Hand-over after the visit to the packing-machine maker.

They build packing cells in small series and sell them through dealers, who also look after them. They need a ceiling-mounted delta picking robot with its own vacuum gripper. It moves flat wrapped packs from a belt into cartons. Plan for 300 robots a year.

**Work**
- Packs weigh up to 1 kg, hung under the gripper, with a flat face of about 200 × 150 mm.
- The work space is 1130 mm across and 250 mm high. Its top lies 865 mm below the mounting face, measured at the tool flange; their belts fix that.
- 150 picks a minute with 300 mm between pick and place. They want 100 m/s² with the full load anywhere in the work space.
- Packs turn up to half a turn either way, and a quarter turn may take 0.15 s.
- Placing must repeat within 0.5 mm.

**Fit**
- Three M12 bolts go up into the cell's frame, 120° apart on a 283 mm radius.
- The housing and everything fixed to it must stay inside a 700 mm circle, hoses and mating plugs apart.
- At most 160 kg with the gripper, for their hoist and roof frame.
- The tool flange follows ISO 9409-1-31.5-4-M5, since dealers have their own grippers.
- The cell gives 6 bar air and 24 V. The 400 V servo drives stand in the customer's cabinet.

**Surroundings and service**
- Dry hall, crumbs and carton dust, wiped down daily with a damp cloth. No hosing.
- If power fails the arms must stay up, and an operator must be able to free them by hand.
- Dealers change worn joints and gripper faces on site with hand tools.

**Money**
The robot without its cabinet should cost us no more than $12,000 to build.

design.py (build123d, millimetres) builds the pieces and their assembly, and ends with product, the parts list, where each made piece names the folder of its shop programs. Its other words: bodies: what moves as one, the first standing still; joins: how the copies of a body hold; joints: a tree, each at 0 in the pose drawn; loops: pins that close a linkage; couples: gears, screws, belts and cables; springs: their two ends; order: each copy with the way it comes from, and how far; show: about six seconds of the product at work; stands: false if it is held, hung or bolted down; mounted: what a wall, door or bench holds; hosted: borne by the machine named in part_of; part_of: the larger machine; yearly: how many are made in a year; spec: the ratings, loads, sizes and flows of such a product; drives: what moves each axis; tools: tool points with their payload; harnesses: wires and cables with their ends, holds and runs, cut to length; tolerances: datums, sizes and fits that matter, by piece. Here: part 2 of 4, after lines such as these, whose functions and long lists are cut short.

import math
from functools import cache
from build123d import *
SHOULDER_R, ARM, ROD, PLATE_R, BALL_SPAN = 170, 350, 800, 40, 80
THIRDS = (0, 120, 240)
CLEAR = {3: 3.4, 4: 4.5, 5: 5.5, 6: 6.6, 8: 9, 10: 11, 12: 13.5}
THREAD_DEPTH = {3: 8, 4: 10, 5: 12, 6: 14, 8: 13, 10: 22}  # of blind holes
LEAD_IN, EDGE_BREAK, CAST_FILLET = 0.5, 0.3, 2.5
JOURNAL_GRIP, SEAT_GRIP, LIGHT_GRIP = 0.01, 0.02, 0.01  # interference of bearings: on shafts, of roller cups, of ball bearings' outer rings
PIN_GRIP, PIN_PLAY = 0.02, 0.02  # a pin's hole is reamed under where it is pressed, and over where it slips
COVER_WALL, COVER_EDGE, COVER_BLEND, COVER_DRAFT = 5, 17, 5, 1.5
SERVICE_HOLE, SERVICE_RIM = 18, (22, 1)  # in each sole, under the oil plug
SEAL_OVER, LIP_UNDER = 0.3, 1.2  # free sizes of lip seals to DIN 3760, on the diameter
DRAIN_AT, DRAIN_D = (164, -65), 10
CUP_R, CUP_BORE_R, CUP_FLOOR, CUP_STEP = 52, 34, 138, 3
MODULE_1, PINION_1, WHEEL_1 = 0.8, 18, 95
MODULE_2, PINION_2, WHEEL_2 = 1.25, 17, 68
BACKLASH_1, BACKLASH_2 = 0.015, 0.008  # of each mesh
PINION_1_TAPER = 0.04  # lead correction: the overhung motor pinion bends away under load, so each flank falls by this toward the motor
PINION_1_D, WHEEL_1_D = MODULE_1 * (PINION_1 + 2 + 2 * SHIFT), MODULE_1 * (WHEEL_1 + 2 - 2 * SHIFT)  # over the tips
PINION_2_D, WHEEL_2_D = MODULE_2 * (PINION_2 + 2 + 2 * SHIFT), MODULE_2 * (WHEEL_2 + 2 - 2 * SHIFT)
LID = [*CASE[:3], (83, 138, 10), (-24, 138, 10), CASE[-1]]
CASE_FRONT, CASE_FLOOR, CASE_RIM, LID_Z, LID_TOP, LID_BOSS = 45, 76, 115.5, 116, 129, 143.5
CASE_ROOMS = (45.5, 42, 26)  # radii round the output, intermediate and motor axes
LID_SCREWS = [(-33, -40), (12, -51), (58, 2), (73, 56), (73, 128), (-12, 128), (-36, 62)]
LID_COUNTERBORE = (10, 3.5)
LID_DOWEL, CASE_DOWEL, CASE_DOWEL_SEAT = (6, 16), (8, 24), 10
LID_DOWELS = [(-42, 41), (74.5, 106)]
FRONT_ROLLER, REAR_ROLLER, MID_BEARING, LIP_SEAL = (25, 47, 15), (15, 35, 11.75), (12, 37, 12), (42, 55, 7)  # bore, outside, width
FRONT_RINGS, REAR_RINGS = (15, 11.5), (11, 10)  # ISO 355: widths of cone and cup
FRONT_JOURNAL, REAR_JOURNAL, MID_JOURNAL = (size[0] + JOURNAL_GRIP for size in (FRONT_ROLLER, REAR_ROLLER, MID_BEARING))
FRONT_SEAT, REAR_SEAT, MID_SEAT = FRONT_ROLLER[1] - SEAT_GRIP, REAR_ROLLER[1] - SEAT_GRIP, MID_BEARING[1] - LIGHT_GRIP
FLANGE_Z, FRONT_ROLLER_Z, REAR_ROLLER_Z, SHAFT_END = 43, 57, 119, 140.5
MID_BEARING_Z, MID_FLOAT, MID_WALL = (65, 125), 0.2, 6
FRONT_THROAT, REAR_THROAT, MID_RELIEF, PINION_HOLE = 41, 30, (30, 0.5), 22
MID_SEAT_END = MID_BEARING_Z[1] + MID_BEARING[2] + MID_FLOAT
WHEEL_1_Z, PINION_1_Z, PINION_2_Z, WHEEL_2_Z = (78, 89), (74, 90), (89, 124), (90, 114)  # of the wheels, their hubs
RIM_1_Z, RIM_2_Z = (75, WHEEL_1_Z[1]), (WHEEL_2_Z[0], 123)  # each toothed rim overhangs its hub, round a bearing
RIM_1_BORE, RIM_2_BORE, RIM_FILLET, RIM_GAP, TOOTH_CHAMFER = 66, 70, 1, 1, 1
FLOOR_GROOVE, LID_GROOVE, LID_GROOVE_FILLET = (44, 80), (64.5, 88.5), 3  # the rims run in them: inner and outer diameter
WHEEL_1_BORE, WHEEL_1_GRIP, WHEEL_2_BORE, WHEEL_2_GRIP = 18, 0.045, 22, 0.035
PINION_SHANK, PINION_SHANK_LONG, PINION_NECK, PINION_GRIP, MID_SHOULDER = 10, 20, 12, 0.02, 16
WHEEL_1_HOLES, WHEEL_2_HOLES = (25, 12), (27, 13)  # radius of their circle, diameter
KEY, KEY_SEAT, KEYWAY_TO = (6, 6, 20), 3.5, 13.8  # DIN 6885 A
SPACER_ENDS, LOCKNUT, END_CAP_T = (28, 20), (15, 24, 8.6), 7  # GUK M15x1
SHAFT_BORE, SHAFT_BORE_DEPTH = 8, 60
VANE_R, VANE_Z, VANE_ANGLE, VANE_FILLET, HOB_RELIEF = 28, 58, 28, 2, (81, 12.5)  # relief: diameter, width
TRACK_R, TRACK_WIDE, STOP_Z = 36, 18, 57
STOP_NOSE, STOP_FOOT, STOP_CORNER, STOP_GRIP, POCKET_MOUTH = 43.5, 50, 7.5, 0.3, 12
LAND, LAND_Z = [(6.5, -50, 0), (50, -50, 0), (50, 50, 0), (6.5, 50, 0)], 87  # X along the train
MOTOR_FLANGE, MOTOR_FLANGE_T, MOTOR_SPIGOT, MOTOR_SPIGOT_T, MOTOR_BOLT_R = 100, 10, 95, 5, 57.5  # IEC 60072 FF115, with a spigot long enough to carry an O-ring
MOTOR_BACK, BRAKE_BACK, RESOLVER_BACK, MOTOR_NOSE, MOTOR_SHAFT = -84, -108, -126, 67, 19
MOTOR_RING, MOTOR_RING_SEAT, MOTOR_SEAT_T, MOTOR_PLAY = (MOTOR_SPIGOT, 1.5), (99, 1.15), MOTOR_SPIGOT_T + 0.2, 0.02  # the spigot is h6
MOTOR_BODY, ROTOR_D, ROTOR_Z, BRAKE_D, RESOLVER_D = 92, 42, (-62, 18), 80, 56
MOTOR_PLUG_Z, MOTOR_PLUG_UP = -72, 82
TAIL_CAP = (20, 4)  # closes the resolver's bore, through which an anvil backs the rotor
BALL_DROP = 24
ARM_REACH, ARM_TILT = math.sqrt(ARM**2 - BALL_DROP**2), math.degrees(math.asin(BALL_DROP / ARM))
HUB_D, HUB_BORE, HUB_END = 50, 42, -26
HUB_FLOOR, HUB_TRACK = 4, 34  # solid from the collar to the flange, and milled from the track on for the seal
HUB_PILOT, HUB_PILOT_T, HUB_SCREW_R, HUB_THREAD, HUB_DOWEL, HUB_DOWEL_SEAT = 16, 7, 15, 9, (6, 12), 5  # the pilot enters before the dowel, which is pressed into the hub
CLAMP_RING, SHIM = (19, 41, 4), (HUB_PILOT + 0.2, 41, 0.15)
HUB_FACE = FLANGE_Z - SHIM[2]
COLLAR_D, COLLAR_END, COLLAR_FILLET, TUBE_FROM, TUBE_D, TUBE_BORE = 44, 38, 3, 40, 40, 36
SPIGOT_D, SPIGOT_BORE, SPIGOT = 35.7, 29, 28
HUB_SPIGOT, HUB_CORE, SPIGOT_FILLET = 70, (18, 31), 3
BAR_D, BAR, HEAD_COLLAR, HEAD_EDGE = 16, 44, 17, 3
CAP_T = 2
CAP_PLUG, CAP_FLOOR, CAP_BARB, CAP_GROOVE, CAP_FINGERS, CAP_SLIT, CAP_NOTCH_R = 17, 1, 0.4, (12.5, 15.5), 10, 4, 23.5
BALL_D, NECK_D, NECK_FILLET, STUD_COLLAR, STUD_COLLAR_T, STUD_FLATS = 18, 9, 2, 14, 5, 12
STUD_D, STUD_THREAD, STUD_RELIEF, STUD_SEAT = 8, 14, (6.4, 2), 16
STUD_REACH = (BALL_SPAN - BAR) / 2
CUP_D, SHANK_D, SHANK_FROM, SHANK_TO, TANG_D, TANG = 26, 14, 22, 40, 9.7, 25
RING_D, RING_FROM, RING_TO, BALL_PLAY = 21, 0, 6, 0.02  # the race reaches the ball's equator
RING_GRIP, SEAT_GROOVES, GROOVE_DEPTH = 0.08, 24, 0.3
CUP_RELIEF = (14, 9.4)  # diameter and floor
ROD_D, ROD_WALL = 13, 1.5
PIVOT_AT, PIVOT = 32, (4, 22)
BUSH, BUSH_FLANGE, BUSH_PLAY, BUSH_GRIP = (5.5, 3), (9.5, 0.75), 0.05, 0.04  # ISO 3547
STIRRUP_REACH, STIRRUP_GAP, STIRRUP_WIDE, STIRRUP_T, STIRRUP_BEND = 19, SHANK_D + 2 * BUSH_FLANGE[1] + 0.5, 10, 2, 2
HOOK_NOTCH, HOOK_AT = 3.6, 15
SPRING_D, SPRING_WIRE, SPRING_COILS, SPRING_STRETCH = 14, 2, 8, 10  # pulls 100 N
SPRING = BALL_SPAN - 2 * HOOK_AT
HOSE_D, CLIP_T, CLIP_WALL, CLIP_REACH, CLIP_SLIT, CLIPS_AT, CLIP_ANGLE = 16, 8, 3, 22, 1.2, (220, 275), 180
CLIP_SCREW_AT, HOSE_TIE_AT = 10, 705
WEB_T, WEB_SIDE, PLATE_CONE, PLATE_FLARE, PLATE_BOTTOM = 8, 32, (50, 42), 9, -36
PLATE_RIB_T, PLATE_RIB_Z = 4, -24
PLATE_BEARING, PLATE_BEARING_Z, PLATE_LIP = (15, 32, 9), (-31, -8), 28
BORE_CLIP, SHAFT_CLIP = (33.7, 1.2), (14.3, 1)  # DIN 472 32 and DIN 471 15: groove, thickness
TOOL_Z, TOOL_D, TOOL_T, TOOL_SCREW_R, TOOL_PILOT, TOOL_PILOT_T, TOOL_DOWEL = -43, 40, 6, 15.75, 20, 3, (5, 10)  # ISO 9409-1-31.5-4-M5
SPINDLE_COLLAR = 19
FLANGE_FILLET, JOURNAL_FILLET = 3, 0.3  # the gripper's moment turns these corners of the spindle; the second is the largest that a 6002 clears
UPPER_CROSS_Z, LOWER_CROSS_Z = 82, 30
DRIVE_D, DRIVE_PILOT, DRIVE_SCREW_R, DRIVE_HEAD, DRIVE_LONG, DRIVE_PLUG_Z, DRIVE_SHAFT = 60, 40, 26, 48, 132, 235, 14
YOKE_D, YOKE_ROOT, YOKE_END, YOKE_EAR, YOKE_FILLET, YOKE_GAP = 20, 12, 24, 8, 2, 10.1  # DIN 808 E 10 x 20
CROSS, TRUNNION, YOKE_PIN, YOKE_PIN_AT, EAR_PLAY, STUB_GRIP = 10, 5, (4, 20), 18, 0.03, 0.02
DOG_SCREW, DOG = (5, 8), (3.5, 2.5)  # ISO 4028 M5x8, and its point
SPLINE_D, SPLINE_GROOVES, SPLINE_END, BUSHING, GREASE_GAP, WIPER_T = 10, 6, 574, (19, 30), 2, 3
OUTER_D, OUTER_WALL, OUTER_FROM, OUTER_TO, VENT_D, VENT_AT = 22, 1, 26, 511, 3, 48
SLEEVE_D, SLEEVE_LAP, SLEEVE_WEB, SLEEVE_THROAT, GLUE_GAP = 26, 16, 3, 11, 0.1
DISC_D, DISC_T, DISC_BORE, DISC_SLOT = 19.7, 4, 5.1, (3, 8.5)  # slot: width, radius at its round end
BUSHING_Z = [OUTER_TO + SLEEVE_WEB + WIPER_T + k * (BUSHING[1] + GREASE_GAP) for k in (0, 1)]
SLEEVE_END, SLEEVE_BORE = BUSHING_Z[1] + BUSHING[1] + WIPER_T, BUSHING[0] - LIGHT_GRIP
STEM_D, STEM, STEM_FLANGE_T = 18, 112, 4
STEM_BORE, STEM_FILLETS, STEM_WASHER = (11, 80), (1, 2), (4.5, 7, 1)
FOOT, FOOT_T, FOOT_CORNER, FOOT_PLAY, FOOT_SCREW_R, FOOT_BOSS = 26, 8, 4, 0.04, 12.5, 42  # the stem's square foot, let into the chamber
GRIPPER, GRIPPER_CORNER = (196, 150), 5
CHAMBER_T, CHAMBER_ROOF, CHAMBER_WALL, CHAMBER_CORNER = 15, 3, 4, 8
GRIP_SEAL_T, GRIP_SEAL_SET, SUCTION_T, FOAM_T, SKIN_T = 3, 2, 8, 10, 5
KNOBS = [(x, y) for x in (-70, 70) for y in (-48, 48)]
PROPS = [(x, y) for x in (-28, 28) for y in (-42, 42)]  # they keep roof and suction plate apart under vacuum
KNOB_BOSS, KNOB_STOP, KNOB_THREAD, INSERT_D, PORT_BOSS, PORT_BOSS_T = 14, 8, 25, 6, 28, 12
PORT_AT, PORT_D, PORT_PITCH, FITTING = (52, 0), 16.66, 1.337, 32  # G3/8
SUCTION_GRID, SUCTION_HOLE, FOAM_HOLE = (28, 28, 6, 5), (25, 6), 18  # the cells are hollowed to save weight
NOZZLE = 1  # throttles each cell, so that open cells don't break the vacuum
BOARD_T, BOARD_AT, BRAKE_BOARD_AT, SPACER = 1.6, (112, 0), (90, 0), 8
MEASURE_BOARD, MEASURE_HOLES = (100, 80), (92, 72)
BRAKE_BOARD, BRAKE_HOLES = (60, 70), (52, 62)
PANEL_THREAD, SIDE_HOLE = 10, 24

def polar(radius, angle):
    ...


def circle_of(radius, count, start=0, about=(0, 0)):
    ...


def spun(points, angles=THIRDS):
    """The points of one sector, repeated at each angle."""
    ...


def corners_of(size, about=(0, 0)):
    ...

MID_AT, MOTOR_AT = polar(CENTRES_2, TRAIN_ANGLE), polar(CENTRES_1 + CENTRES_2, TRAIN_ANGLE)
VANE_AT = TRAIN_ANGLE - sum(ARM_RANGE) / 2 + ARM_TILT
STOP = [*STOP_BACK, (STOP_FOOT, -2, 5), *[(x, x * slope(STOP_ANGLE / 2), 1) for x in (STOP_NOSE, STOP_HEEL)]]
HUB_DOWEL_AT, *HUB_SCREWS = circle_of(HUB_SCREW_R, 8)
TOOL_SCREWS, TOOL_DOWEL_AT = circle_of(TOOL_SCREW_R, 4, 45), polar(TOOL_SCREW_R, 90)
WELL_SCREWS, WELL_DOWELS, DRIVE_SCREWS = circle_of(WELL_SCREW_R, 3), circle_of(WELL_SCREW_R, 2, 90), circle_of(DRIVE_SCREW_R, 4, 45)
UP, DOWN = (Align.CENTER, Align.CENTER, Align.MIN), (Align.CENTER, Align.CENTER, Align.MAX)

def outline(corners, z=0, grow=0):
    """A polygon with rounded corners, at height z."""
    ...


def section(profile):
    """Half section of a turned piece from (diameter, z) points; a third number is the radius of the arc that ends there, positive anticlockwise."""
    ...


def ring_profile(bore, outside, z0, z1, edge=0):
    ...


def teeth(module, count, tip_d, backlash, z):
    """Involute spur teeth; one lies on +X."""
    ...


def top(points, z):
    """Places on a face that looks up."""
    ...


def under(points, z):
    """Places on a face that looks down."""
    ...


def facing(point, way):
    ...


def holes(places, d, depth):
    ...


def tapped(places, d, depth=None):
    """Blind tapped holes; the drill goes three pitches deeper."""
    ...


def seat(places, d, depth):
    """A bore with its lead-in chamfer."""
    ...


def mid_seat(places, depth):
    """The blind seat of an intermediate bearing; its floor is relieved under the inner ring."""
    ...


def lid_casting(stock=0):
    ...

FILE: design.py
def make_gear_cover():
    with BuildPart() as groove:
        revolve(section(ring_profile(*LID_GROOVE, LID_Z, RIM_2_Z[1] + RIM_GAP)), Axis.Z)
        fillet(groove.edges().filter_by(GeomType.CIRCLE).group_by(Axis.Z)[-1], LID_GROOVE_FILLET)
    with BuildPart() as p:
        add(lid_casting())
        add(groove.part, mode=Mode.SUBTRACT)
        seat(top([(0, 0)], LID_BOSS), REAR_SEAT, LID_BOSS - REAR_ROLLER_Z)
        holes(under([(0, 0)], LID_Z), REAR_THROAT, REAR_ROLLER_Z - LID_Z)
        mid_seat(under([MID_AT], LID_Z), MID_SEAT_END - LID_Z)
        for centres, d in ((LID_SCREWS, CLEAR[5]), (LID_DOWELS, LID_DOWEL[0] + PIN_PLAY)):
            holes(under(centres, LID_Z), d, LID_TOP - LID_Z)
        holes(top(LID_SCREWS, LID_TOP), *LID_COUNTERBORE)
    return p.part


def make_gear_gasket():
    with BuildPart() as p:
        extrude(outline(LID, CASE_RIM), LID_Z - CASE_RIM)
        for centre, radius in zip(((0, 0), MID_AT, MOTOR_AT), CASE_ROOMS):
            holes(top([centre], LID_Z), 2 * radius + 2, 1)
        holes(top(LID_SCREWS + LID_DOWELS, LID_Z), 6.2, 1)
    return p.part


def motor_pinion_profile():
    shank, start, (low, high) = PINION_SHANK + PINION_GRIP, MOTOR_NOSE - PINION_SHANK_LONG, PINION_1_Z
    return [(shank - 1, start), (shank, start + 1), (shank, MOTOR_NOSE), (PINION_NECK, MOTOR_NOSE), (PINION_NECK, low), (PINION_1_D, low),
            (PINION_1_D, high - TOOTH_CHAMFER), (PINION_1_D - 2 * TOOTH_CHAMFER, high)]


def tooth_ends(tip_d, z):
    """What the chamfer takes off the rear ends of the teeth."""
    return section([(tip_d - 2 * TOOTH_CHAMFER, z), (tip_d + 2 * TOOTH_CHAMFER, z - 2 * TOOTH_CHAMFER), (tip_d + 2 * TOOTH_CHAMFER, z)])


def pinion_shaft(profile, module, count, tip_d, backlash, span, taper=0):
    """A turned blank with teeth on its largest diameter; their rear ends are chamfered, to slide into mesh. Each flank falls by taper toward the front."""
    core, (low, high) = tip_d - 5 * module, span
    with BuildPart() as p:
        revolve(section([(0, profile[0][1]), *[(core if d >= tip_d - 2 * TOOTH_CHAMFER else d, z) for d, z in profile], (0, profile[-1][1])]), Axis.Z)
        if taper:
            loft([teeth(module, count, tip_d, backlash + 4 * taper, low), teeth(module, count, tip_d, backlash, high)], ruled=True)
        else:
            extrude(teeth(module, count, tip_d, backlash, low), high - low, dir=(0, 0, 1))
        revolve(tooth_ends(tip_d, high), Axis.Z, mode=Mode.SUBTRACT)
    return p.part


def make_motor_pinion():
    return pinion_shaft(motor_pinion_profile(), MODULE_1, PINION_1, PINION_1_D, BACKLASH_1, PINION_1_Z, PINION_1_TAPER)


def mid_shaft_profile():
    journal, (front, rear), wide, hub, (low, high) = MID_JOURNAL, MID_BEARING_Z, MID_BEARING[2], WHEEL_1_BORE + WHEEL_1_GRIP, PINION_2_Z
    return [(journal - 1, front), (journal, front + LEAD_IN), (journal, front + wide), (hub - 1, front + wide), (hub, front + wide + 1), (hub, low), (PINION_2_D, low),
            (PINION_2_D, high - TOOTH_CHAMFER), (PINION_2_D - 2 * TOOTH_CHAMFER, high), (MID_SHOULDER, high), (MID_SHOULDER, rear), (journal, rear),
            (journal, rear + wide - LEAD_IN), (journal - 1, rear + wide)]


def make_intermediate_shaft():  # its pinion's lead is corrected by some microns for the shaft's twist, and is drawn straight
    return pinion_shaft(mid_shaft_profile(), MODULE_2, PINION_2, PINION_2_D, BACKLASH_2, PINION_2_Z)


WHEEL_1_EYES, WHEEL_2_EYES = circle_of(WHEEL_1_HOLES[0], 6), circle_of(WHEEL_2_HOLES[0], 6, VANE_AT)[1:]
WHEEL_1_RECESS = [(RIM_1_BORE, RIM_1_Z[0]), (RIM_1_BORE, WHEEL_1_Z[0] - RIM_FILLET), (RIM_1_BORE - 2 * RIM_FILLET, WHEEL_1_Z[0], RIM_FILLET)]
WHEEL_2_RECESS = [(RIM_2_BORE, RIM_2_Z[1]), (RIM_2_BORE, WHEEL_2_Z[1] + RIM_FILLET), (RIM_2_BORE - 2 * RIM_FILLET, WHEEL_2_Z[1], -RIM_FILLET)]
VANE_STEP = WHEEL_2_Z[0] - HOB_RELIEF[1]
VANE = [(2 * VANE_R, VANE_Z), (WHEEL_2_D, VANE_Z), (WHEEL_2_D, VANE_STEP), (HOB_RELIEF[0], VANE_STEP), (HOB_RELIEF[0], WHEEL_2_Z[0]), (2 * VANE_R, WHEEL_2_Z[0])]


def make_intermediate_wheel():
    wide = WHEEL_1_Z[1] - WHEEL_1_Z[0]
    with BuildPart() as p:
        extrude(teeth(MODULE_1, WHEEL_1, WHEEL_1_D, BACKLASH_1, RIM_1_Z[0]), RIM_1_Z[1] - RIM_1_Z[0], dir=(0, 0, 1))
        revolve(section([(0, RIM_1_Z[0]), *WHEEL_1_RECESS, (0, WHEEL_1_Z[0])]), Axis.Z, mode=Mode.SUBTRACT)
        seat(top([(0, 0)], WHEEL_1_Z[1]), WHEEL_1_BORE, wide)
        holes(top(WHEEL_1_EYES, WHEEL_1_Z[1]), WHEEL_1_HOLES[1], wide)
    return p.part


def make_output_wheel():
    wide = WHEEL_2_Z[1] - WHEEL_2_Z[0]
    with BuildPart() as p:
        extrude(teeth(MODULE_2, WHEEL_2, WHEEL_2_D, BACKLASH_2, RIM_2_Z[0]), RIM_2_Z[1] - RIM_2_Z[0], dir=(0, 0, 1))
        revolve(section(VANE).rotate(Axis.Z, VANE_AT - VANE_ANGLE / 2), Axis.Z, VANE_ANGLE)
        fillet(p.edges().filter_by(GeomType.LINE).filter_by_position(Axis.Z, WHEEL_2_Z[0] - 0.01, WHEEL_2_Z[0] + 0.01).sort_by(SortBy.LENGTH)[-2:], VANE_FILLET)
        revolve(section([(0, RIM_2_Z[1]), *WHEEL_2_RECESS, (0, WHEEL_2_Z[1])]), Axis.Z, mode=Mode.SUBTRACT)
        revolve(tooth_ends(WHEEL_2_D, RIM_2_Z[1]), Axis.Z, mode=Mode.SUBTRACT)
        seat(top([(0, 0)], WHEEL_2_Z[1]), WHEEL_2_BORE, wide)
        holes(top(WHEEL_2_EYES, WHEEL_2_Z[1]), WHEEL_2_HOLES[1], wide)
        with Locations((0, 0, WHEEL_2_Z[0])):
            Box(KEYWAY_TO, KEY[0], wide, align=(Align.MIN, Align.CENTER, Align.MIN), mode=Mode.SUBTRACT)
    return p.part


def make_arm_stop():
    with BuildPart() as p:
        extrude(outline(STOP, grow=STOP_GRIP / 2), LAND_Z - STOP_Z)
    return p.part


NUT_Z, KEY_Z = REAR_ROLLER_Z + REAR_ROLLER[2], sum(WHEEL_2_Z) / 2
NUT_RELIEF = (13.5, 2)
OUTPUT_SHAFT = [(LIP_SEAL[0] - 1, FLANGE_Z), (LIP_SEAL[0], FLANGE_Z + 1.5), (LIP_SEAL[0], FRONT_ROLLER_Z), (FRONT_JOURNAL, FRONT_ROLLER_Z), (FRONT_JOURNAL, WHEEL_2_Z[0] - 0.3),
                (FRONT_ROLLER[0] - 0.6, WHEEL_2_Z[0]), (WHEEL_2_BORE + WHEEL_2_GRIP, WHEEL_2_Z[0]), (WHEEL_2_BORE + WHEEL_2_GRIP, WHEEL_2_Z[1] - 1.5), (WHEEL_2_BORE - 1, WHEEL_2_Z[1] - 1),
                (REAR_JOURNAL + 2, WHEEL_2_Z[1] - 1), (REAR_JOURNAL, WHEEL_2_Z[1], -1), (REAR_JOURNAL, NUT_Z - NUT_RELIEF[1]),
                (LOCKNUT[0], NUT_Z), (LOCKNUT[0], SHAFT_END - 0.8), (LOCKNUT[0] - 1.6, SHAFT_END)]
KEY_PLACE = Plane((WHEEL_2_BORE / 2 - KEY_SEAT, 0, KEY_Z), x_dir=(0, 0, 1), z_dir=(1, 0, 0))


def make_output_shaft():
    with BuildPart() as p:
        revolve(section([(0, FLANGE_Z), *OUTPUT_SHAFT, (0, SHAFT_END)]), Axis.Z)
        revolve(section(ring_profile(NUT_RELIEF[0], LOCKNUT[1], NUT_Z - NUT_RELIEF[1], NUT_Z)), Axis.Z, mode=Mode.SUBTRACT)
        seat(under([(0, 0)], FLANGE_Z), HUB_PILOT, HUB_PILOT_T + 1)
        holes(under([(0, 0)], FLANGE_Z), SHAFT_BORE, SHAFT_BORE_DEPTH)
        tapped(under(HUB_SCREWS, FLANGE_Z), 6, HUB_THREAD)  # blind: oil stands behind the flange
        seat(under([HUB_DOWEL_AT], FLANGE_Z), HUB_DOWEL[0] + PIN_PLAY, HUB_DOWEL_SEAT + 1)
        with BuildSketch(KEY_PLACE):
            SlotOverall(KEY[2], KEY[0])
        extrude(amount=KEY[1], mode=Mode.SUBTRACT)
    return p.part


SPACER_BORE = REAR_ROLLER[0] + 0.2
PRELOAD_SPACER = [(SPACER_ENDS[0], 0), (SPACER_ENDS[0], 2.5), (SPACER_ENDS[1], NUT_Z - REAR_RINGS[0] - WHEEL_2_Z[1])]  # from the wheel to the cone; it is ground to suit each unit


def make_preload_spacer():
    with BuildPart() as p:
        revolve(section([(SPACER_BORE, 0), *PRELOAD_SPACER, (SPACER_BORE, PRELOAD_SPACER[-1][1])]), Axis.Z)
    return p.part


# ---- Upper arms, rods and moving plate
HUB_TIP = TUBE_FROM + HUB_SPIGOT


def hub_form(stock=0):
    with BuildPart() as p:
        revolve(section(ring_profile(0, HUB_D, HUB_END, HUB_FACE + stock)), Axis.Z)
        if stock:  # on the track of the hub seal
            revolve(section(ring_profile(0, HUB_D + 1, HUB_TRACK, HUB_FACE + stock)), Axis.Z)
        with Locations(Rot(0, 90, 0)):
            Cylinder(COLLAR_D / 2, COLLAR_END, align=UP)
            fillet(p.edges().filter_by(GeomType.BSPLINE), COLLAR_FILLET)
            Cylinder(SPIGOT_D / 2, HUB_TIP, align=UP)
        fillet(p.edges().filter_by(GeomType.CIRCLE).filter_by(lambda e: abs(2 * e.radius - SPIGOT_D) < 0.01).sort_by(Axis.X)[0], SPIGOT_FILLET)
        chamfer(p.edges().sort_by(Axis.X)[-1], LEAD_IN)
    return p.part


def spigot_core():
    """The tapered hollow that leaves the hub's spigot thick at its root and supple at its tip."""
    with BuildPart() as p:
        with Locations(facing((HUB_D / 2, 0, 0), (1, 0, 0))):
            Cone(HUB_CORE[0] / 2, HUB_CORE[1] / 2, HUB_TIP - HUB_D / 2, align=UP)
    return p.part


def make_hub():
    with BuildPart() as p:
        add(hub_form())
        chamfer(p.edges().sort_by(Axis.Z)[-1], LEAD_IN)
        with Locations((0, 0, HUB_FACE)):
            Cylinder((HUB_PILOT - 0.03) / 2, HUB_PILOT_T, align=UP)
        chamfer(p.edges().sort_by(Axis.Z)[-1], LEAD_IN)
        holes(under([(0, 0)], HUB_END), HUB_BORE, HUB_FLOOR - HUB_END)
        holes(under([(0, 0)], HUB_END + CAP_GROOVE[0]), HUB_BORE + 1, CAP_GROOVE[1] - CAP_GROOVE[0])
        add(spigot_core(), mode=Mode.SUBTRACT)
        holes(top(HUB_SCREWS, HUB_FACE), CLEAR[6], HUB_FACE - HUB_FLOOR)
        seat(top([HUB_DOWEL_AT], HUB_FACE), HUB_DOWEL[0] - PIN_GRIP, HUB_FACE - HUB_FLOOR)
    return p.part


def flange_ring(bore, outside, thickness):
    """A flat ring with the eight holes of the arm's flange."""
    with BuildPart() as p:
        revolve(section(ring_profile(bore, outside, 0, thickness)), Axis.Z)
        holes(under([HUB_DOWEL_AT, *HUB_SCREWS], 0), CLEAR[6], thickness)
    return p.part


def make_clamp_ring():
    return flange_ring(*CLAMP_RING)


CAP_NECK, CAP_CREST, CAP_HOLLOW = HUB_BORE - 0.2, HUB_BORE + 2 * CAP_BARB, HUB_BORE - 3

CAP_RAMP = [(CAP_NECK, CAP_GROOVE[0] - 0.1), (CAP_CREST, CAP_GROOVE[0] + CAP_BARB)]  # 45 degrees: a blade in the notch prises the cap off
CAP_OUTSIDE = [(HUB_D - 1, -CAP_T), (HUB_D, 0.5 - CAP_T), (HUB_D, 0), (CAP_NECK, 0), *CAP_RAMP, (CAP_CREST, CAP_GROOVE[1] - 1.5), (HUB_BORE - 1, CAP_PLUG)]


def make_hub_cap():
    """Its skirt is slit into fingers, which snap in under about 30 N."""
    with BuildPart() as p:
        revolve(section([(0, -CAP_T), *CAP_OUTSIDE, (CAP_HOLLOW, CAP_PLUG), (CAP_HOLLOW, CAP_FLOOR), (0, CAP_FLOOR)]), Axis.Z)
        with Locations((0, 0, CAP_FLOOR)), PolarLocations(HUB_BORE / 2, CAP_FINGERS):
            Box(2 * CAP_SLIT, CAP_SLIT, CAP_PLUG, align=UP, mode=Mode.SUBTRACT)
        with BuildSketch():  # notch under the rim
            SlotCenterPoint((HUB_D / 2, 0), (CAP_NOTCH_R, 0), CAP_SLIT)
        extrude(amount=-CAP_T / 2, mode=Mode.SUBTRACT)
    return p.part


def make_ring(bore, outside, width, edge=0):
    """A plain ring or tube, standing on z = 0."""
    with BuildPart() as p:
        revolve(section(ring_profile(bore, outside, 0, width, edge)), Axis.Z)
    return p.part


def make_arm_tube():
    return make_ring(TUBE_BORE, TUBE_D, ARM_REACH - HEAD_COLLAR - TUBE_FROM, 0.2)


def elbow_form(stock=0):
    """Z runs along the arm tube; the crossbar lies along X, BALL_DROP toward +Y."""
    with BuildPart() as p:
        revolve(section([(0, -HEAD_COLLAR - SPIGOT), (SPIGOT_D - 1, -HEAD_COLLAR - SPIGOT), (SPIGOT_D, LEAD_IN - HEAD_COLLAR - SPIGOT), (SPIGOT_D, -HEAD_COLLAR),
                         (COLLAR_D - 1, -HEAD_COLLAR), (COLLAR_D - 1, BAR_D / 2 - HEAD_EDGE), (COLLAR_D - 1 - 2 * HEAD_EDGE, BAR_D / 2, HEAD_EDGE), (0, BAR_D / 2)]), Axis.Z)
        with BuildSketch(Plane.XZ):
            RectangleRounded(COLLAR_D - 2, BAR_D, HEAD_EDGE)
        extrude(amount=-BALL_DROP)
        with Locations((0, BALL_DROP, 0)):
            Cylinder(BAR_D / 2, BAR + 2 * stock, rotation=(0, 90, 0))
    return p.part


def make_elbow_head():
    with BuildPart() as p:
        add(elbow_form())
        holes(under([(0, 0)], -HEAD_COLLAR - SPIGOT), SPIGOT_BORE, HEAD_COLLAR + SPIGOT + 2)
        tapped([facing((side * BAR / 2, BALL_DROP, 0), (side, 0, 0)) for side in (-1, 1)], STUD_D, STUD_SEAT)
    return p.part


BALL_NECK = -math.sqrt(BALL_D**2 - NECK_D**2) / 2
STUD_BALL = [(STUD_COLLAR, -STUD_REACH), (STUD_COLLAR, STUD_COLLAR_T - STUD_REACH), (NECK_D, STUD_COLLAR_T + 3 - STUD_REACH), (NECK_D, BALL_NECK), (BALL_D, 0, BALL_D / 2), (0, BALL_D / 2, BALL_D / 2)]
STUD_TIP = [(STUD_RELIEF[0], -STUD_REACH - STUD_THREAD), (STUD_D, 0.8 - STUD_REACH - STUD_THREAD)]


def make_ball_stud():
    """The ball is smooth all over; a spanner takes the collar's flats."""
    core, relief = STUD_RELIEF[0], -STUD_REACH - STUD_RELIEF[1]
    with BuildPart() as p:
        revolve(section([(0, STUD_TIP[0][1]), *STUD_TIP, (STUD_D, relief), (core, relief), (core, -STUD_REACH), *STUD_BALL]), Axis.Z)
        fillet(p.edges().filter_by(GeomType.CIRCLE).filter_by(lambda e: abs(2 * e.radius - NECK_D) < 0.01), NECK_FILLET)
        with PolarLocations(STUD_FLATS / 2, 2, 90), Locations((0, 0, -STUD_REACH)):
            Box(STUD_COLLAR, STUD_COLLAR, STUD_REACH + BALL_NECK, align=(Align.MIN, Align.CENTER, Align.MIN), mode=Mode.SUBTRACT)
    return p.part


SOCKET_SHANK = [(CUP_D, 2), (SHANK_D, SHANK_FROM - 2), (SHANK_D, SHANK_TO), (TANG_D, SHANK_TO), (TANG_D, SHANK_TO + TANG - 1), (TANG_D - 1, SHANK_TO + TANG)]
SEAT_STAR = [polar(RING_D / 2 + (GROOVE_DEPTH if k % 2 else -0.05), 180 * k / SEAT_GROOVES) for k in range(2 * SEAT_GROOVES)]


def make_socket():
    """About the ball's centre: Z runs along the rod, and the cup lies on the +X side."""
    with BuildPart() as p:
        revolve(section([(0, -CUP_D / 2), (CUP_D, 0, CUP_D / 2), *SOCKET_SHANK, (0, SHANK_TO + TANG)]), Axis.Z)
        with Locations((RING_FROM, 0, SHANK_FROM)):
            Box(CUP_D, 2 * CUP_D, 2 * CUP_D, align=(Align.MAX, Align.CENTER, Align.MAX), mode=Mode.SUBTRACT)
        mouth = [facing((RING_FROM, 0, 0), (-1, 0, 0))]
        holes(mouth, RING_D, RING_TO - RING_FROM)
        with BuildSketch(Plane.YZ.offset(RING_FROM)):  # grooves, whose crests bite into the ring
            Polygon(*SEAT_STAR, align=None)
        extrude(amount=RING_TO - RING_FROM - 1, mode=Mode.SUBTRACT)
        holes(mouth, CUP_RELIEF[0], CUP_RELIEF[1] - RING_FROM)
        holes([facing((0, SHANK_D / 2, PIVOT_AT), (0, 1, 0))], PIVOT[0] - PIN_GRIP, SHANK_D)
    return p.part


RACE_R = BALL_D / 2 + BALL_PLAY
RACE = [(2 * math.sqrt(RACE_R**2 - RING_TO**2), RING_TO), (2 * math.sqrt(RACE_R**2 - RING_FROM**2), RING_FROM, -RACE_R)]
RING_OUTSIDE = [(RING_D + RING_GRIP, RING_FROM), (RING_D + RING_GRIP, RING_TO - LEAD_IN), (RING_D - 0.6, RING_TO)]


def make_bearing_ring():
    with BuildPart() as p:
        revolve(section(RING_OUTSIDE + RACE), Axis.Z)
    return p.part


def make_rod():
    return make_ring(ROD_D - 2 * ROD_WALL, ROD_D, ROD - 2 * SHANK_TO)


def make_stirrup():
    """About its pivot, which lies along Y; the web lies toward -X."""
    with BuildPart() as p:
        with BuildSketch():
            RectangleRounded(2 * STIRRUP_REACH, STIRRUP_GAP + 2 * STIRRUP_T, STIRRUP_BEND + STIRRUP_T)
            RectangleRounded(2 * (STIRRUP_REACH - STIRRUP_T), STIRRUP_GAP, STIRRUP_BEND, mode=Mode.SUBTRACT)
        extrude(amount=STIRRUP_WIDE / 2, both=True)
        with BuildSketch(Plane.XZ):
            with Locations((-STIRRUP_REACH, 0)):
                SlotCenterToCenter(2 * STIRRUP_REACH, STIRRUP_WIDE)
            Circle(BUSH[0] / 2, mode=Mode.SUBTRACT)
        extrude(amount=STIRRUP_GAP, both=True, mode=Mode.INTERSECT)
        holes([facing((-STIRRUP_REACH, 0, side * STIRRUP_WIDE / 2), (-1, 0, 0)) for side in (-1, 1)], HOOK_NOTCH, STIRRUP_T)  # the waist in which the spring's hook lies
    return p.part


def make_spring():
    return make_ring(SPRING_D - 2 * SPRING_WIRE, SPRING_D, SPRING)


CLIP_WIDE = ROD_D + 2 * CLIP_WALL
CLIP_SCREW = facing((CLIP_SCREW_AT, CLIP_WIDE / 2, CLIP_T / 2), (0, 1, 0))


def make_hose_clip():
    """One half of a twin clamp for rod and hose."""
    with BuildPart() as p:
        with BuildSketch():
            Circle(CLIP_WIDE / 2)
            Rectangle(CLIP_REACH, CLIP_WIDE, align=(Align.MIN, Align.CENTER))
            with Locations((CLIP_REACH, 0)):
                Circle(HOSE_D / 2 + CLIP_WALL)
                Circle(HOSE_D / 2, mode=Mode.SUBTRACT)
            Circle(ROD_D / 2, mode=Mode.SUBTRACT)
        extrude(amount=CLIP_T)
        split(bisect_by=Plane.ZX.offset(CLIP_SLIT / 2))
        holes([CLIP_SCREW], CLEAR[3], CLIP_WIDE)
    return p.part


BAR_ENDS = [Rot(0, 0, a) * facing((PLATE_R, side * BAR / 2, 0), (0, side, 0)) for a in THIRDS for side in (-1, 1)]


def plate_form(stock=0):
    with BuildPart() as p:
        extrude(outline(spun([(PLATE_R, -WEB_SIDE / 2, 0), (PLATE_R, WEB_SIDE / 2, 0)])), WEB_T / 2, both=True)
        with PolarLocations(PLATE_R, 3):
            Cylinder(BAR_D / 2, BAR + 2 * stock, rotation=(90, 0, 0))
        with Locations((0, 0, PLATE_BOTTOM)):
            Cone(PLATE_CONE[1] / 2, PLATE_CONE[0] / 2, -WEB_T / 2 - PLATE_BOTTOM, align=UP)
        fillet(p.edges().filter_by(GeomType.CIRCLE).sort_by(SortBy.RADIUS)[-1], PLATE_FLARE)
        with BuildSketch(*[Plane.XZ.rotated((0, 0, a)) for a in THIRDS]):  # a rib under each crossbar
            Polygon((PLATE_CONE[1] / 2, 0), (PLATE_CONE[1] / 2, PLATE_RIB_Z), (PLATE_R, -WEB_T / 2), (PLATE_R, 0), align=None)
        extrude(amount=PLATE_RIB_T / 2, both=True)
    return p.part


def make_moving_plate():
    with BuildPart() as p:
        add(plate_form())
        seat(under([(0, 0)], PLATE_BOTTOM), PLATE_BEARING[1] - LIGHT_GRIP, PLATE_BEARING_Z[1] + PLATE_BEARING[2] - PLATE_BOTTOM)
        holes(top([(0, 0)], WEB_T / 2), PLATE_LIP, WEB_T)
        holes(top([(0, 0)], PLATE_BEARING_Z[0]), BORE_CLIP[0], BORE_CLIP[1] + 0.1)
        tapped(BAR_ENDS, STUD_D, STUD_SEAT)
    return p.part


# ---- Fourth axis
CLIP_Z, SPINDLE_JOURNAL = PLATE_BEARING_Z[1] + PLATE_BEARING[2], PLATE_BEARING[0] + JOURNAL_GRIP
SPINDLE_STEP, SPINDLE_TOP = LOWER_CROSS_Z - YOKE_END, LOWER_CROSS_Z - YOKE_ROOT
SPINDLE = [(TOOL_D - 1, TOOL_Z), (TOOL_D, TOOL_Z + LEAD_IN), (TOOL_D, TOOL_Z + TOOL_T),
           (SPINDLE_COLLAR + 2 * FLANGE_FILLET, TOOL_Z + TOOL_T), (SPINDLE_COLLAR, TOOL_Z + TOOL_T + FLANGE_FILLET, -FLANGE_FILLET), (SPINDLE_COLLAR, PLATE_BEARING_Z[0]),
           (SPINDLE_JOURNAL + 2 * JOURNAL_FILLET, PLATE_BEARING_Z[0]), (SPINDLE_JOURNAL, PLATE_BEARING_Z[0] + JOURNAL_FILLET, -JOURNAL_FILLET), (SPINDLE_JOURNAL, CLIP_Z), (PLATE_BEARING[0], CLIP_Z + SHAFT_CLIP[1]),
           (PLATE_BEARING[0], SPINDLE_STEP - LEAD_IN), (PLATE_BEARING[0] - 1, SPINDLE_STEP), (SPLINE_D, SPINDLE_STEP), (SPLINE_D, SPINDLE_TOP - LEAD_IN), (SPLINE_D - 1, SPINDLE_TOP)]
BEARING_GAP = PLATE_BEARING_Z[1] - PLATE_BEARING_Z[0] - PLATE_BEARING[2]
OUTER_SPACER, INNER_SPACER = (PLATE_LIP, PLATE_BEARING[1] - 0.2, BEARING_GAP), (PLATE_BEARING[0] + 0.2, SPINDLE_COLLAR, BEARING_GAP)


def cross_hole(z, d):
    holes([facing((0, SLEEVE_D / 2, z), (0, 1, 0))], d, SLEEVE_D)


def make_spindle():
    with BuildPart() as p:
        revolve(section([(0, TOOL_Z), *SPINDLE, (0, SPINDLE_TOP)]), Axis.Z)
        revolve(section(ring_profile(SHAFT_CLIP[0], SPINDLE_COLLAR, CLIP_Z, CLIP_Z + SHAFT_CLIP[1] + 0.1)), Axis.Z, mode=Mode.SUBTRACT)
        seat(under([(0, 0)], TOOL_Z), TOOL_PILOT, TOOL_PILOT_T)
        holes(under(TOOL_SCREWS, TOOL_Z), 5, TOOL_T)
        holes(under([TOOL_DOWEL_AT], TOOL_Z), TOOL_DOWEL[0] - PIN_GRIP, TOOL_T)
        cross_hole(LOWER_CROSS_Z - YOKE_PIN_AT, DOG[0])
    return p.part


def make_outer_spacer():
    return make_ring(*OUTER_SPACER)


def make_inner_spacer():
    return make_ring(*INNER_SPACER)


NIPPLE_SEAT = facing((SLEEVE_D / 2 - 0.4, 0, BUSHING_Z[1] - GREASE_GAP / 2), (1, 0, 0))
BUSHING_SCREWS = [facing((-SLEEVE_D / 2, 0, z + BUSHING[1] / 2), (-1, 0, 0)) for z in BUSHING_Z]
SLEEVE_OUTSIDE = [(SLEEVE_D - 2, OUTER_TO - SLEEVE_LAP), (SLEEVE_D, OUTER_TO - SLEEVE_LAP + 5), (SLEEVE_D, SLEEVE_END - 1), (SLEEVE_D - 2, SLEEVE_END)]


def make_sleeve():
    with BuildPart() as p:
        revolve(section([(SLEEVE_THROAT, OUTER_TO - SLEEVE_LAP), *SLEEVE_OUTSIDE, (SLEEVE_THROAT, SLEEVE_END)]), Axis.Z)
        seat(top([(0, 0)], SLEEVE_END), SLEEVE_BORE, SLEEVE_END - OUTER_TO - SLEEVE_WEB)
        holes(under([(0, 0)], OUTER_TO - SLEEVE_LAP), OUTER_D + GLUE_GAP, SLEEVE_LAP)
        holes([NIPPLE_SEAT * Pos(0, 0, 1)], 6, 1)
        holes([NIPPLE_SEAT, *BUSHING_SCREWS], 3, 5)
    return p.part


def make_outer_tube():
    with BuildPart() as p:
        revolve(section(ring_profile(OUTER_D - 2 * OUTER_WALL, OUTER_D, 0, OUTER_TO - OUTER_FROM)), Axis.Z)
        cross_hole(VENT_AT - OUTER_FROM, VENT_D)
    return p.part


PLUG_OUTSIDE = [(SPLINE_D - 1, YOKE_ROOT), (SPLINE_D + STUB_GRIP, YOKE_ROOT + LEAD_IN), (SPLINE_D + STUB_GRIP, YOKE_END), (SLEEVE_D - 1, YOKE_END), (SLEEVE_D, YOKE_END + LEAD_IN),
                (SLEEVE_D, OUTER_FROM + SLEEVE_LAP)]


def make_tube_plug():
    """Its solid stub is pressed into the joint's hub, and pinned."""
    with BuildPart() as p:
        revolve(section([(0, YOKE_ROOT), *PLUG_OUTSIDE, (0, OUTER_FROM + SLEEVE_LAP)]), Axis.Z)
        seat(top([(0, 0)], OUTER_FROM + SLEEVE_LAP), OUTER_D + GLUE_GAP, SLEEVE_LAP)
        cross_hole(YOKE_PIN_AT, YOKE_PIN[0] - PIN_GRIP)
    return p.part


def make_guide_disc():
    with BuildPart() as p:
        Cylinder(DISC_D / 2, DISC_T, align=UP)
        chamfer(p.edges().sort_by(Axis.Z)[-1], 1)
        holes(top([(0, 0)], DISC_T), DISC_BORE, DISC_T)
        with BuildSketch():
            with PolarLocations(DISC_SLOT[1] + DISC_D / 4, 4):
                SlotCenterToCenter(DISC_D / 2, DISC_SLOT[0])
        extrude(amount=DISC_T, mode=Mode.SUBTRACT)
    return p.part


# ---- Gripper
FOOT_OUTLINE, FOOT_SCREWS = [(*c, FOOT_CORNER) for c in circle_of(FOOT / math.sqrt(2), 4)], circle_of(FOOT_SCREW_R, 4)
STEM_OUTSIDE = [(STEM_D + 2 * STEM_FILLETS[0], 0), (STEM_D, STEM_FILLETS[0], -STEM_FILLETS[0]), (STEM_D, STEM - STEM_FLANGE_T - STEM_FILLETS[1]),
                (STEM_D + 2 * STEM_FILLETS[1], STEM - STEM_FLANGE_T, -STEM_FILLETS[1]), (TOOL_D, STEM - STEM_FLANGE_T),
                (TOOL_D, STEM), (TOOL_PILOT - 0.04, STEM), (TOOL_PILOT - 0.04, STEM + 2), (TOOL_PILOT - 1, STEM + 2 + LEAD_IN)]


def make_stem():
    with BuildPart() as p:
        extrude(outline(FOOT_OUTLINE, -FOOT_T, -FOOT_PLAY / 2), FOOT_T)
        holes(under(FOOT_SCREWS, -FOOT_T), 4, FOOT_T)
        revolve(section([(0, 0), *STEM_OUTSIDE, (0, STEM_OUTSIDE[-1][1])]), Axis.Z)
        holes(top([(0, 0)], STEM_OUTSIDE[-1][1]), *STEM_BORE)
        holes(top(TOOL_SCREWS, STEM), CLEAR[5], STEM_FLANGE_T)
        holes(top([TOOL_DOWEL_AT], STEM), TOOL_DOWEL[0] + PIN_PLAY, STEM_FLANGE_T)
    return p.part


GRIPPER_OUTLINE = [(*c, GRIPPER_CORNER) for c in corners_of(GRIPPER)]
CHAMBER_ROOM = [(*c, CHAMBER_CORNER) for c in corners_of([size - 2 * CHAMBER_WALL for size in GRIPPER])]
SUCTION_AT = [(x, y) for x, y, _ in (place.position for place in GridLocations(*SUCTION_GRID)) if min(math.dist((x, y), knob) for knob in KNOBS) > KNOB_BOSS]


def make_chamber():
    with BuildPart() as p:
        extrude(outline(GRIPPER_OUTLINE, -CHAMBER_T), CHAMBER_T)
        extrude(outline(CHAMBER_ROOM, -CHAMBER_T), CHAMBER_T - CHAMBER_ROOF, mode=Mode.SUBTRACT)
        for centres, d, depth in ((KNOBS, KNOB_BOSS, CHAMBER_T), (KNOBS + PROPS, KNOB_STOP, CHAMBER_T + GRIP_SEAL_SET), ([(0, 0)], FOOT_BOSS, PORT_BOSS_T), ([PORT_AT], PORT_BOSS, PORT_BOSS_T)):
            with Locations(*centres):
                Cylinder(d / 2, depth, align=DOWN)
        extrude(outline(FOOT_OUTLINE, -FOOT_T), FOOT_T, mode=Mode.SUBTRACT)
        chamfer(p.faces().sort_by(Axis.Z)[-1].inner_wires().edges(), LEAD_IN)
        for centres, d in ((KNOBS, CLEAR[5]), (FOOT_SCREWS, CLEAR[4]), ([PORT_AT], PORT_D)):
            holes(top(centres, 0), d, CHAMBER_T + GRIP_SEAL_SET)
    return p.part


def make_chamber_seal():
    with BuildPart() as p:
        extrude(outline(GRIPPER_OUTLINE), GRIP_SEAL_T)
        extrude(outline(CHAMBER_ROOM), GRIP_SEAL_T, mode=Mode.SUBTRACT)
        with BuildSketch():  # tongues that seal round the knobs' studs
            for x, y in KNOBS:
                edge = math.copysign(GRIPPER[1] / 2 - KNOB_BOSS / 2 - 1, y)
                SlotCenterPoint((x, (y + edge) / 2), (x, edge), KNOB_BOSS)
        extrude(amount=GRIP_SEAL_T)
        holes(under(KNOBS, 0), KNOB_STOP, GRIP_SEAL_T)
    return p.part


def make_suction_plate():
    with BuildPart() as p:
        extrude(outline(GRIPPER_OUTLINE), SUCTION_T)
        holes(top(SUCTION_AT, SUCTION_T), *SUCTION_HOLE)
        holes(top(SUCTION_AT, SUCTION_T), NOZZLE, SUCTION_T)
        holes(top(KNOBS, SUCTION_T), INSERT_D, SUCTION_T)
    return p.part


def foam_layer(thickness):
    with BuildPart() as p:
        extrude(outline(GRIPPER_OUTLINE), thickness)
        holes(top(SUCTION_AT, thickness), FOAM_HOLE, thickness)
    return p.part


def make_foam_pad():
    return foam_layer(FOAM_T)


def make_foam_skin():
    return foam_layer(SKIN_T)


# ---- Boards
def bare_board(size, spacing):
    with BuildPart() as p:
        Box(*size, BOARD_T, align=UP)
        holes(top(corners_of(spacing), BOARD_T), 3.2, BOARD_T)
    return p.part


def make_measurement_board():
    return bare_board(MEASURE_BOARD, MEASURE_HOLES)


def make_brake_board():
    return bare_board(BRAKE_BOARD, BRAKE_HOLES)


# ---- Bought parts
CAP_HEAD = {3: (5.5, 2.5), 4: (7, 3), 5: (8.5, 4), 6: (10, 5), 8: (13, 6), 10: (16, 8)}  # ISO 4762: head, key
BUTTON_HEAD = {3: (5.7, 2), 4: (7.6, 2.5), 5: (9.5, 3), 6: (10.5, 4)}  # ISO 7380


def hexagon(across, z):
    return outline([(*c, 0) for c in circle_of(across / math.sqrt(3), 6)], z)


def make_cap_screw(d, length):
    head, key = CAP_HEAD[d]
    with BuildPart() as p:
        revolve(section([(0, -length), (0.8 * d, -length), (d, 0.1 * d - length), (d, 0), (head, 0), (head, 0.9 * d), (0.9 * head, d), (0, d)]), Axis.Z)
        extrude(hexagon(key, 0.45 * d), d, mode=Mode.SUBTRACT)
    return p.part


def make_button_screw(d, length):
    head, key = BUTTON_HEAD[d]
    with BuildPart() as p:
        revolve(section([(0, -length), (0.8 * d, -length), (d, 0.1 * d - length), (d, 0), (head, 0), (head, 0.08 * d), (1.25 * key, 0.55 * d, 0.6 * head), (0, 0.55 * d)]), Axis.Z)
        extrude(hexagon(key, 0.2 * d), d, mode=Mode.SUBTRACT)
    return p.part


def make_hex_bolt(d, length):
    with BuildPart() as p:
        Cylinder(d / 2, length, align=DOWN)
        extrude(hexagon(1.5 * d, 0), 0.625 * d)
    return p.part


def make_set_screw(d, length):
    with BuildPart() as p:
        Cylinder(d / 2, length, align=DOWN)
        extrude(hexagon(d / 2, -d / 2), d, mode=Mode.SUBTRACT)
    return p.part


def make_dog_screw():
    (d, length), (dog, dog_long) = DOG_SCREW, DOG
    with BuildPart() as p:
        revolve(section([(0, -length), (dog, -length), (dog, dog_long - length), (d, dog_long + (d - dog) / 2 - length), (d, 0), (0, 0)]), Axis.Z)
        extrude(hexagon(d / 2, -d / 2), d, mode=Mode.SUBTRACT)
    return p.part


def make_clip_nut():  # ISO 10511 M3
    with BuildPart() as p:
        extrude(hexagon(5.5, 0), 2.4)
        Cone(2.75, 2.2, 4, align=UP)
        holes(under([(0, 0)], 0), 3, 4)
    return p.part


def make_pivot_bush():
    """Its flange lies under z = 0."""
    (d, length), (flange, flange_t), bore = BUSH, BUSH_FLANGE, PIVOT[0] + BUSH_PLAY
    with BuildPart() as p:
        revolve(section([(bore, -flange_t), (flange, -flange_t), (flange, 0), (d + BUSH_GRIP, 0), (d + BUSH_GRIP, STIRRUP_T), (d - LEAD_IN, length - flange_t), (bore, length - flange_t)]), Axis.Z)
    return p.part


def make_o_ring(bore, cord):
    with BuildPart() as p:
        Torus((bore + cord) / 2, cord / 2)
    return p.part


def make_lip_seal(bore, outside, width):
    """Drawn free: the casing is over its bore, and the lip, which points to +Z, under its shaft."""
    casing = [(outside - 1, 0), (outside + SEAL_OVER, LEAD_IN), (outside + SEAL_OVER, width - LEAD_IN), (outside - 1, width), (outside - 2.5, width), (outside - 2.5, width / 2)]
    lip = [(bore + 3, width / 2), (bore + 2, width), (bore, width), (bore - LIP_UNDER, width - 1), (bore + 1, 0)]
    with BuildPart() as p:
        revolve(section(casing + lip), Axis.Z)
    return p.part


def make_sealing_cap(d, thickness):
    with BuildPart() as p:
        Cylinder(d / 2, thickness, align=UP)
        holes(under([(0, 0)], 0), d - 5, thickness - 2)
    return p.part


def make_pin(d, length, edge=None):
    with BuildPart() as p:
        Cylinder(d / 2, length, align=UP)
        chamfer(p.edges().filter_by(GeomType.CIRCLE), edge or d / 10)
    return p.part


def make_screw_plug(d, length, head, head_t, key):
    with BuildPart() as p:
        Cylinder(d / 2, length, align=DOWN)
        Cylinder(head / 2, head_t, align=UP)
        extrude(hexagon(key, head_t - key), d, mode=Mode.SUBTRACT)
    return p.part


def make_drain_plug():
    with BuildPart() as p:
        revolve(section([(0, -COVER_WALL - 3), (DRAIN_D - 2, -COVER_WALL - 3), (DRAIN_D + 1.5, -COVER_WALL), (DRAIN_D, -COVER_WALL), (DRAIN_D, 0), (18, 0), (8, 3, 14), (0, 3)]), Axis.Z)
    return p.part


def make_service_plug():
    (rim, rim_t), catch = SERVICE_RIM, -COVER_WALL
    with BuildPart() as p:
        revolve(section([(0, catch - 2), (SERVICE_HOLE - 1, catch - 2), (SERVICE_HOLE + 1.5, catch), (SERVICE_HOLE, catch), (SERVICE_HOLE, 0), (rim, 0), (rim - 2, rim_t), (0, rim_t)]), Axis.Z)
    return p.part


def make_key():
    with BuildPart() as p:
        with BuildSketch():
            SlotOverall(KEY[2], KEY[0])
        extrude(amount=KEY[1])
    return p.part


def make_locknut():
    with BuildPart() as p:
        revolve(section(ring_profile(*LOCKNUT[:2], 0, LOCKNUT[2], LEAD_IN)), Axis.Z)
        with PolarLocations(LOCKNUT[1] / 2, 4):
            Box(4, 4, LOCKNUT[2], align=UP, mode=Mode.SUBTRACT)
    return p.part


def make_circlip(bore, outside, thickness):
    with BuildPart() as p:
        revolve(section(ring_profile(bore, outside, 0, thickness)), Axis.Z, 325)
    return p.part


def make_inner_ring(bore, outside, width):
    return make_ring(bore, bore + 0.32 * (outside - bore), width, 0.4)


def make_outer_ring(bore, outside, width):
    return make_ring(bore + 0.32 * (outside - bore) + 0.06, outside, width, 0.3)


def make_roller_cone(bore, outside, width, cone, cup):
    with BuildPart() as p:
        revolve(section([(bore + 1.2, 0), (outside - 9, 0), (outside - 5, width - cup), (outside - 9 + 4 * (width - cone) / cup, cone), (bore, cone), (bore, 0.6)]), Axis.Z)
    return p.part


def make_roller_cup(outside, width, cup):
    with BuildPart() as p:
        revolve(section([(outside - 4.96, width - cup), (outside, width - cup), (outside, width - 0.6), (outside - 1.2, width), (outside - 8.96, width)]), Axis.Z)
    return p.part


MOTOR_SOCKETS = [facing((x, MOTOR_PLUG_UP, MOTOR_PLUG_Z), (0, 1, 0)) for x in (14, -14)]  # power and brake, resolver


def make_arm_motor():
    with BuildPart() as p:
        with BuildSketch(Plane.XY.offset(MOTOR_BACK)):
            Rectangle(MOTOR_BODY, MOTOR_BODY)
            Circle(MOTOR_FLANGE / 2, mode=Mode.INTERSECT)
        extrude(amount=CASE_FRONT - MOTOR_BACK)
        extrude(outline([(*c, 9) for c in corners_of((MOTOR_FLANGE, MOTOR_FLANGE))], CASE_FRONT - MOTOR_FLANGE_T), MOTOR_FLANGE_T)
        with Locations((0, 0, CASE_FRONT)):
            Cylinder((MOTOR_SPIGOT - MOTOR_PLAY) / 2, MOTOR_SPIGOT_T, align=UP)
        with Locations((0, MOTOR_PLUG_UP / 2, MOTOR_PLUG_Z)):  # terminal box
            Box(52, MOTOR_PLUG_UP, 22)
        holes(under(circle_of(MOTOR_BOLT_R, 4, 45), CASE_FRONT - MOTOR_FLANGE_T), CLEAR[8], MOTOR_FLANGE_T)
        holes(under([(0, 0)], MOTOR_BACK), MOTOR_SHAFT + 0.06, MOTOR_NOSE - MOTOR_BACK)
        holes(under([(0, 0)], ROTOR_Z[0] - 0.2), ROTOR_D + 1, ROTOR_Z[1] - ROTOR_Z[0] + 0.4)
    return p.part


def make_arm_rotor():
    with BuildPart() as p:
        revolve(section(ring_profile(0, MOTOR_SHAFT, RESOLVER_BACK + TAIL_CAP[1] + 1, MOTOR_NOSE)), Axis.Z)
        revolve(section(ring_profile(0, ROTOR_D, *ROTOR_Z)), Axis.Z)
        seat(top([(0, 0)], MOTOR_NOSE), PINION_SHANK, PINION_SHANK_LONG + 2)
    return p.part


def make_arm_brake():
    return make_ring(MOTOR_SHAFT + 1, BRAKE_D, MOTOR_BACK - BRAKE_BACK, 1)


def make_arm_resolver():
    with BuildPart() as p:
        Cylinder(RESOLVER_D / 2, BRAKE_BACK - RESOLVER_BACK, align=UP)
        chamfer(p.edges().sort_by(Axis.Z)[0], 3)
        seat(under([(0, 0)], 0), TAIL_CAP[0], BRAKE_BACK - RESOLVER_BACK)
    return p.part


DRIVE_SOCKETS = [Rot(0, 0, a) * facing((DRIVE_D / 2 + 12, 0, DRIVE_PLUG_Z), (1, 0, 0)) for a in (180, 270)]  # power, resolver


def make_wrist_drive():
    with BuildPart() as p:
        revolve(section(ring_profile(0, DRIVE_D, CUP_FLOOR, CUP_FLOOR + DRIVE_HEAD)), Axis.Z)
        revolve(section(ring_profile(0, DRIVE_PILOT - 0.03, CUP_FLOOR - 5, CUP_FLOOR)), Axis.Z)
        extrude(outline([(*c, 8) for c in corners_of((DRIVE_D, DRIVE_D))], CUP_FLOOR + DRIVE_HEAD), DRIVE_LONG - DRIVE_HEAD)
        with Locations(*DRIVE_SOCKETS):
            Box(18, 18, 14, align=DOWN)
        holes(under([(0, 0)], CUP_FLOOR - 5), DRIVE_SHAFT + 0.06, 35)
        holes(under([(0, 0)], CUP_FLOOR + 19.8), 2 * DRIVE_SHAFT + 1, 10.4)
        holes(under(DRIVE_SCREWS, CUP_FLOOR), 5, 11)
    return p.part


def make_wrist_drive_shaft():
    tip, collar = UPPER_CROSS_Z + YOKE_ROOT, UPPER_CROSS_Z + YOKE_END
    with BuildPart() as p:
        revolve(section([(0, tip), (SPLINE_D - 1, tip), (SPLINE_D, tip + LEAD_IN), (SPLINE_D, collar), (DRIVE_SHAFT, collar), (DRIVE_SHAFT, CUP_FLOOR + 20),
                         (2 * DRIVE_SHAFT, CUP_FLOOR + 20), (2 * DRIVE_SHAFT, CUP_FLOOR + 30), (0, CUP_FLOOR + 30)]), Axis.Z)
        cross_hole(UPPER_CROSS_Z + YOKE_PIN_AT, DOG[0])
    return p.part


def yoke(bore, hub_hole):
    """About the centre of the cross: the hub lies toward +Z, the ears on Y."""
    with BuildPart() as p:
        revolve(section(ring_profile(bore, YOKE_D, -YOKE_EAR, YOKE_END, LEAD_IN)), Axis.Z)
        with BuildSketch(Plane.XZ) as side:
            with Locations((0, YOKE_ROOT)):
                Rectangle(2 * YOKE_D, YOKE_END - YOKE_ROOT, align=(Align.CENTER, Align.MIN))
                Rectangle(YOKE_EAR, YOKE_ROOT, align=(Align.CENTER, Align.MAX))
            Circle(YOKE_EAR / 2)
            fillet([v for v in side.vertices() if abs(v.Y - YOKE_ROOT) < 0.01 and abs(v.X) < YOKE_EAR], YOKE_FILLET)
        extrude(amount=YOKE_D, both=True, mode=Mode.INTERSECT)
        with Locations((0, 0, YOKE_ROOT)):
            Box(2 * YOKE_D, YOKE_GAP, YOKE_END, align=DOWN, mode=Mode.SUBTRACT)
        cross_hole(0, TRUNNION + EAR_PLAY)
        cross_hole(YOKE_PIN_AT, hub_hole)
    return p.part


def make_outer_yoke():
    """Two set screws hold it, so that the telescope comes off with a hexagon key."""
    return yoke(SPLINE_D + PIN_PLAY, DOG_SCREW[0])


def make_inner_yoke():
    return yoke(SPLINE_D, YOKE_PIN[0] - PIN_GRIP)


def make_cross_block():
    """With the four sealed needle cups on its trunnions."""
    with BuildPart() as p:
        Box(CROSS, CROSS, CROSS)
        for turn in ((90, 0, 0), (0, 90, 0)):
            Cylinder(TRUNNION / 2, YOKE_D - 1, rotation=turn)
    return p.part

def make_spline_shaft():
    with BuildPart() as p:
        revolve(section([(0, YOKE_ROOT), *PLUG_OUTSIDE[:3], (SPLINE_D, YOKE_END), (SPLINE_D, SPLINE_END), (0, SPLINE_END)]), Axis.Z)
        holes(top(circle_of(SPLINE_D / 2, SPLINE_GROOVES), SPLINE_END), 2, SPLINE_END - YOKE_END - LEAD_IN)
        holes(top([(0, 0)], SPLINE_END), 5, THREAD_DEPTH[5])
        cross_hole(YOKE_PIN_AT, YOKE_PIN[0] - PIN_GRIP)
    return p.part


def make_ball_bushing():
    with BuildPart() as p:
        revolve(section(ring_profile(SPLINE_D + 0.08, BUSHING[0], 0, BUSHING[1], 0.3)), Axis.Z)
        with PolarLocations(SPLINE_D / 2, SPLINE_GROOVES):  # the rows of balls
            Cylinder(0.97, BUSHING[1], align=UP)
        with Locations((-BUSHING[0] / 2, 0, BUSHING[1] / 2)):  # keyway
            Box(3, 3.05, 13, mode=Mode.SUBTRACT)
    return p.part


def make_grease_nipple():
    with BuildPart() as p:
        revolve(section([(1, -3), (3, -3), (3, 2), (3.5, 4), (2.5, 6), (1, 6)]), Axis.Z)
        extrude(hexagon(4, 0), 2)
    return p.part


def make_lifting_eye():  # eye as DIN 580 M10
    with BuildPart() as p:
        revolve(section([(0, -35), (10, -35), (10, 0), (20, 0), (24, 3), (14, 10), (0, 10)]), Axis.Z)
        with Locations((0, 0, 24)):
            Torus(17.5, 5, rotation=(0, 90, 0))
    return p.part


def make_star_knob():
    with BuildPart() as p:
        revolve(section([(0, -KNOB_THREAD), (5, -KNOB_THREAD), (5, 0), (11, 0), (12, 6), (26, 9), (26, 15), (20, 18), (0, 18)]), Axis.Z)
        holes(top(circle_of(15, 6), 18), 9, 12)
    return p.part


def make_knob_insert():
    with BuildPart() as p:
        revolve(section(ring_profile(5, INSERT_D, -SUCTION_T, 0)), Axis.Z)
    return p.part


def make_hose_fitting():
    with BuildPart() as p:
        revolve(section([(0, -7), (PORT_D, -7), (PORT_D, 0), (21, 0), (21, FITTING - 3), (19, FITTING), (0, FITTING)]), Axis.Z)
        extrude(hexagon(22, 0), 6)
        holes(top([(0, 0)], FITTING), 11, 2 * FITTING)
    return p.part


def make_panel_socket(thread, collar, front, back):
    """A round socket or push button that screws into a wall from outside."""
    with BuildPart() as p:
        revolve(section([(0, -back), (thread - 3, -back), (thread - 3, -PANEL_THREAD), (thread, -PANEL_THREAD), (thread, 0), (collar, 0), (collar, 2), (collar - 2, 3),
                         (thread - 2, 3), (thread - 2, front), (thread - 5, front), (thread - 5, 4), (0, 4)]), Axis.Z)
    return p.part
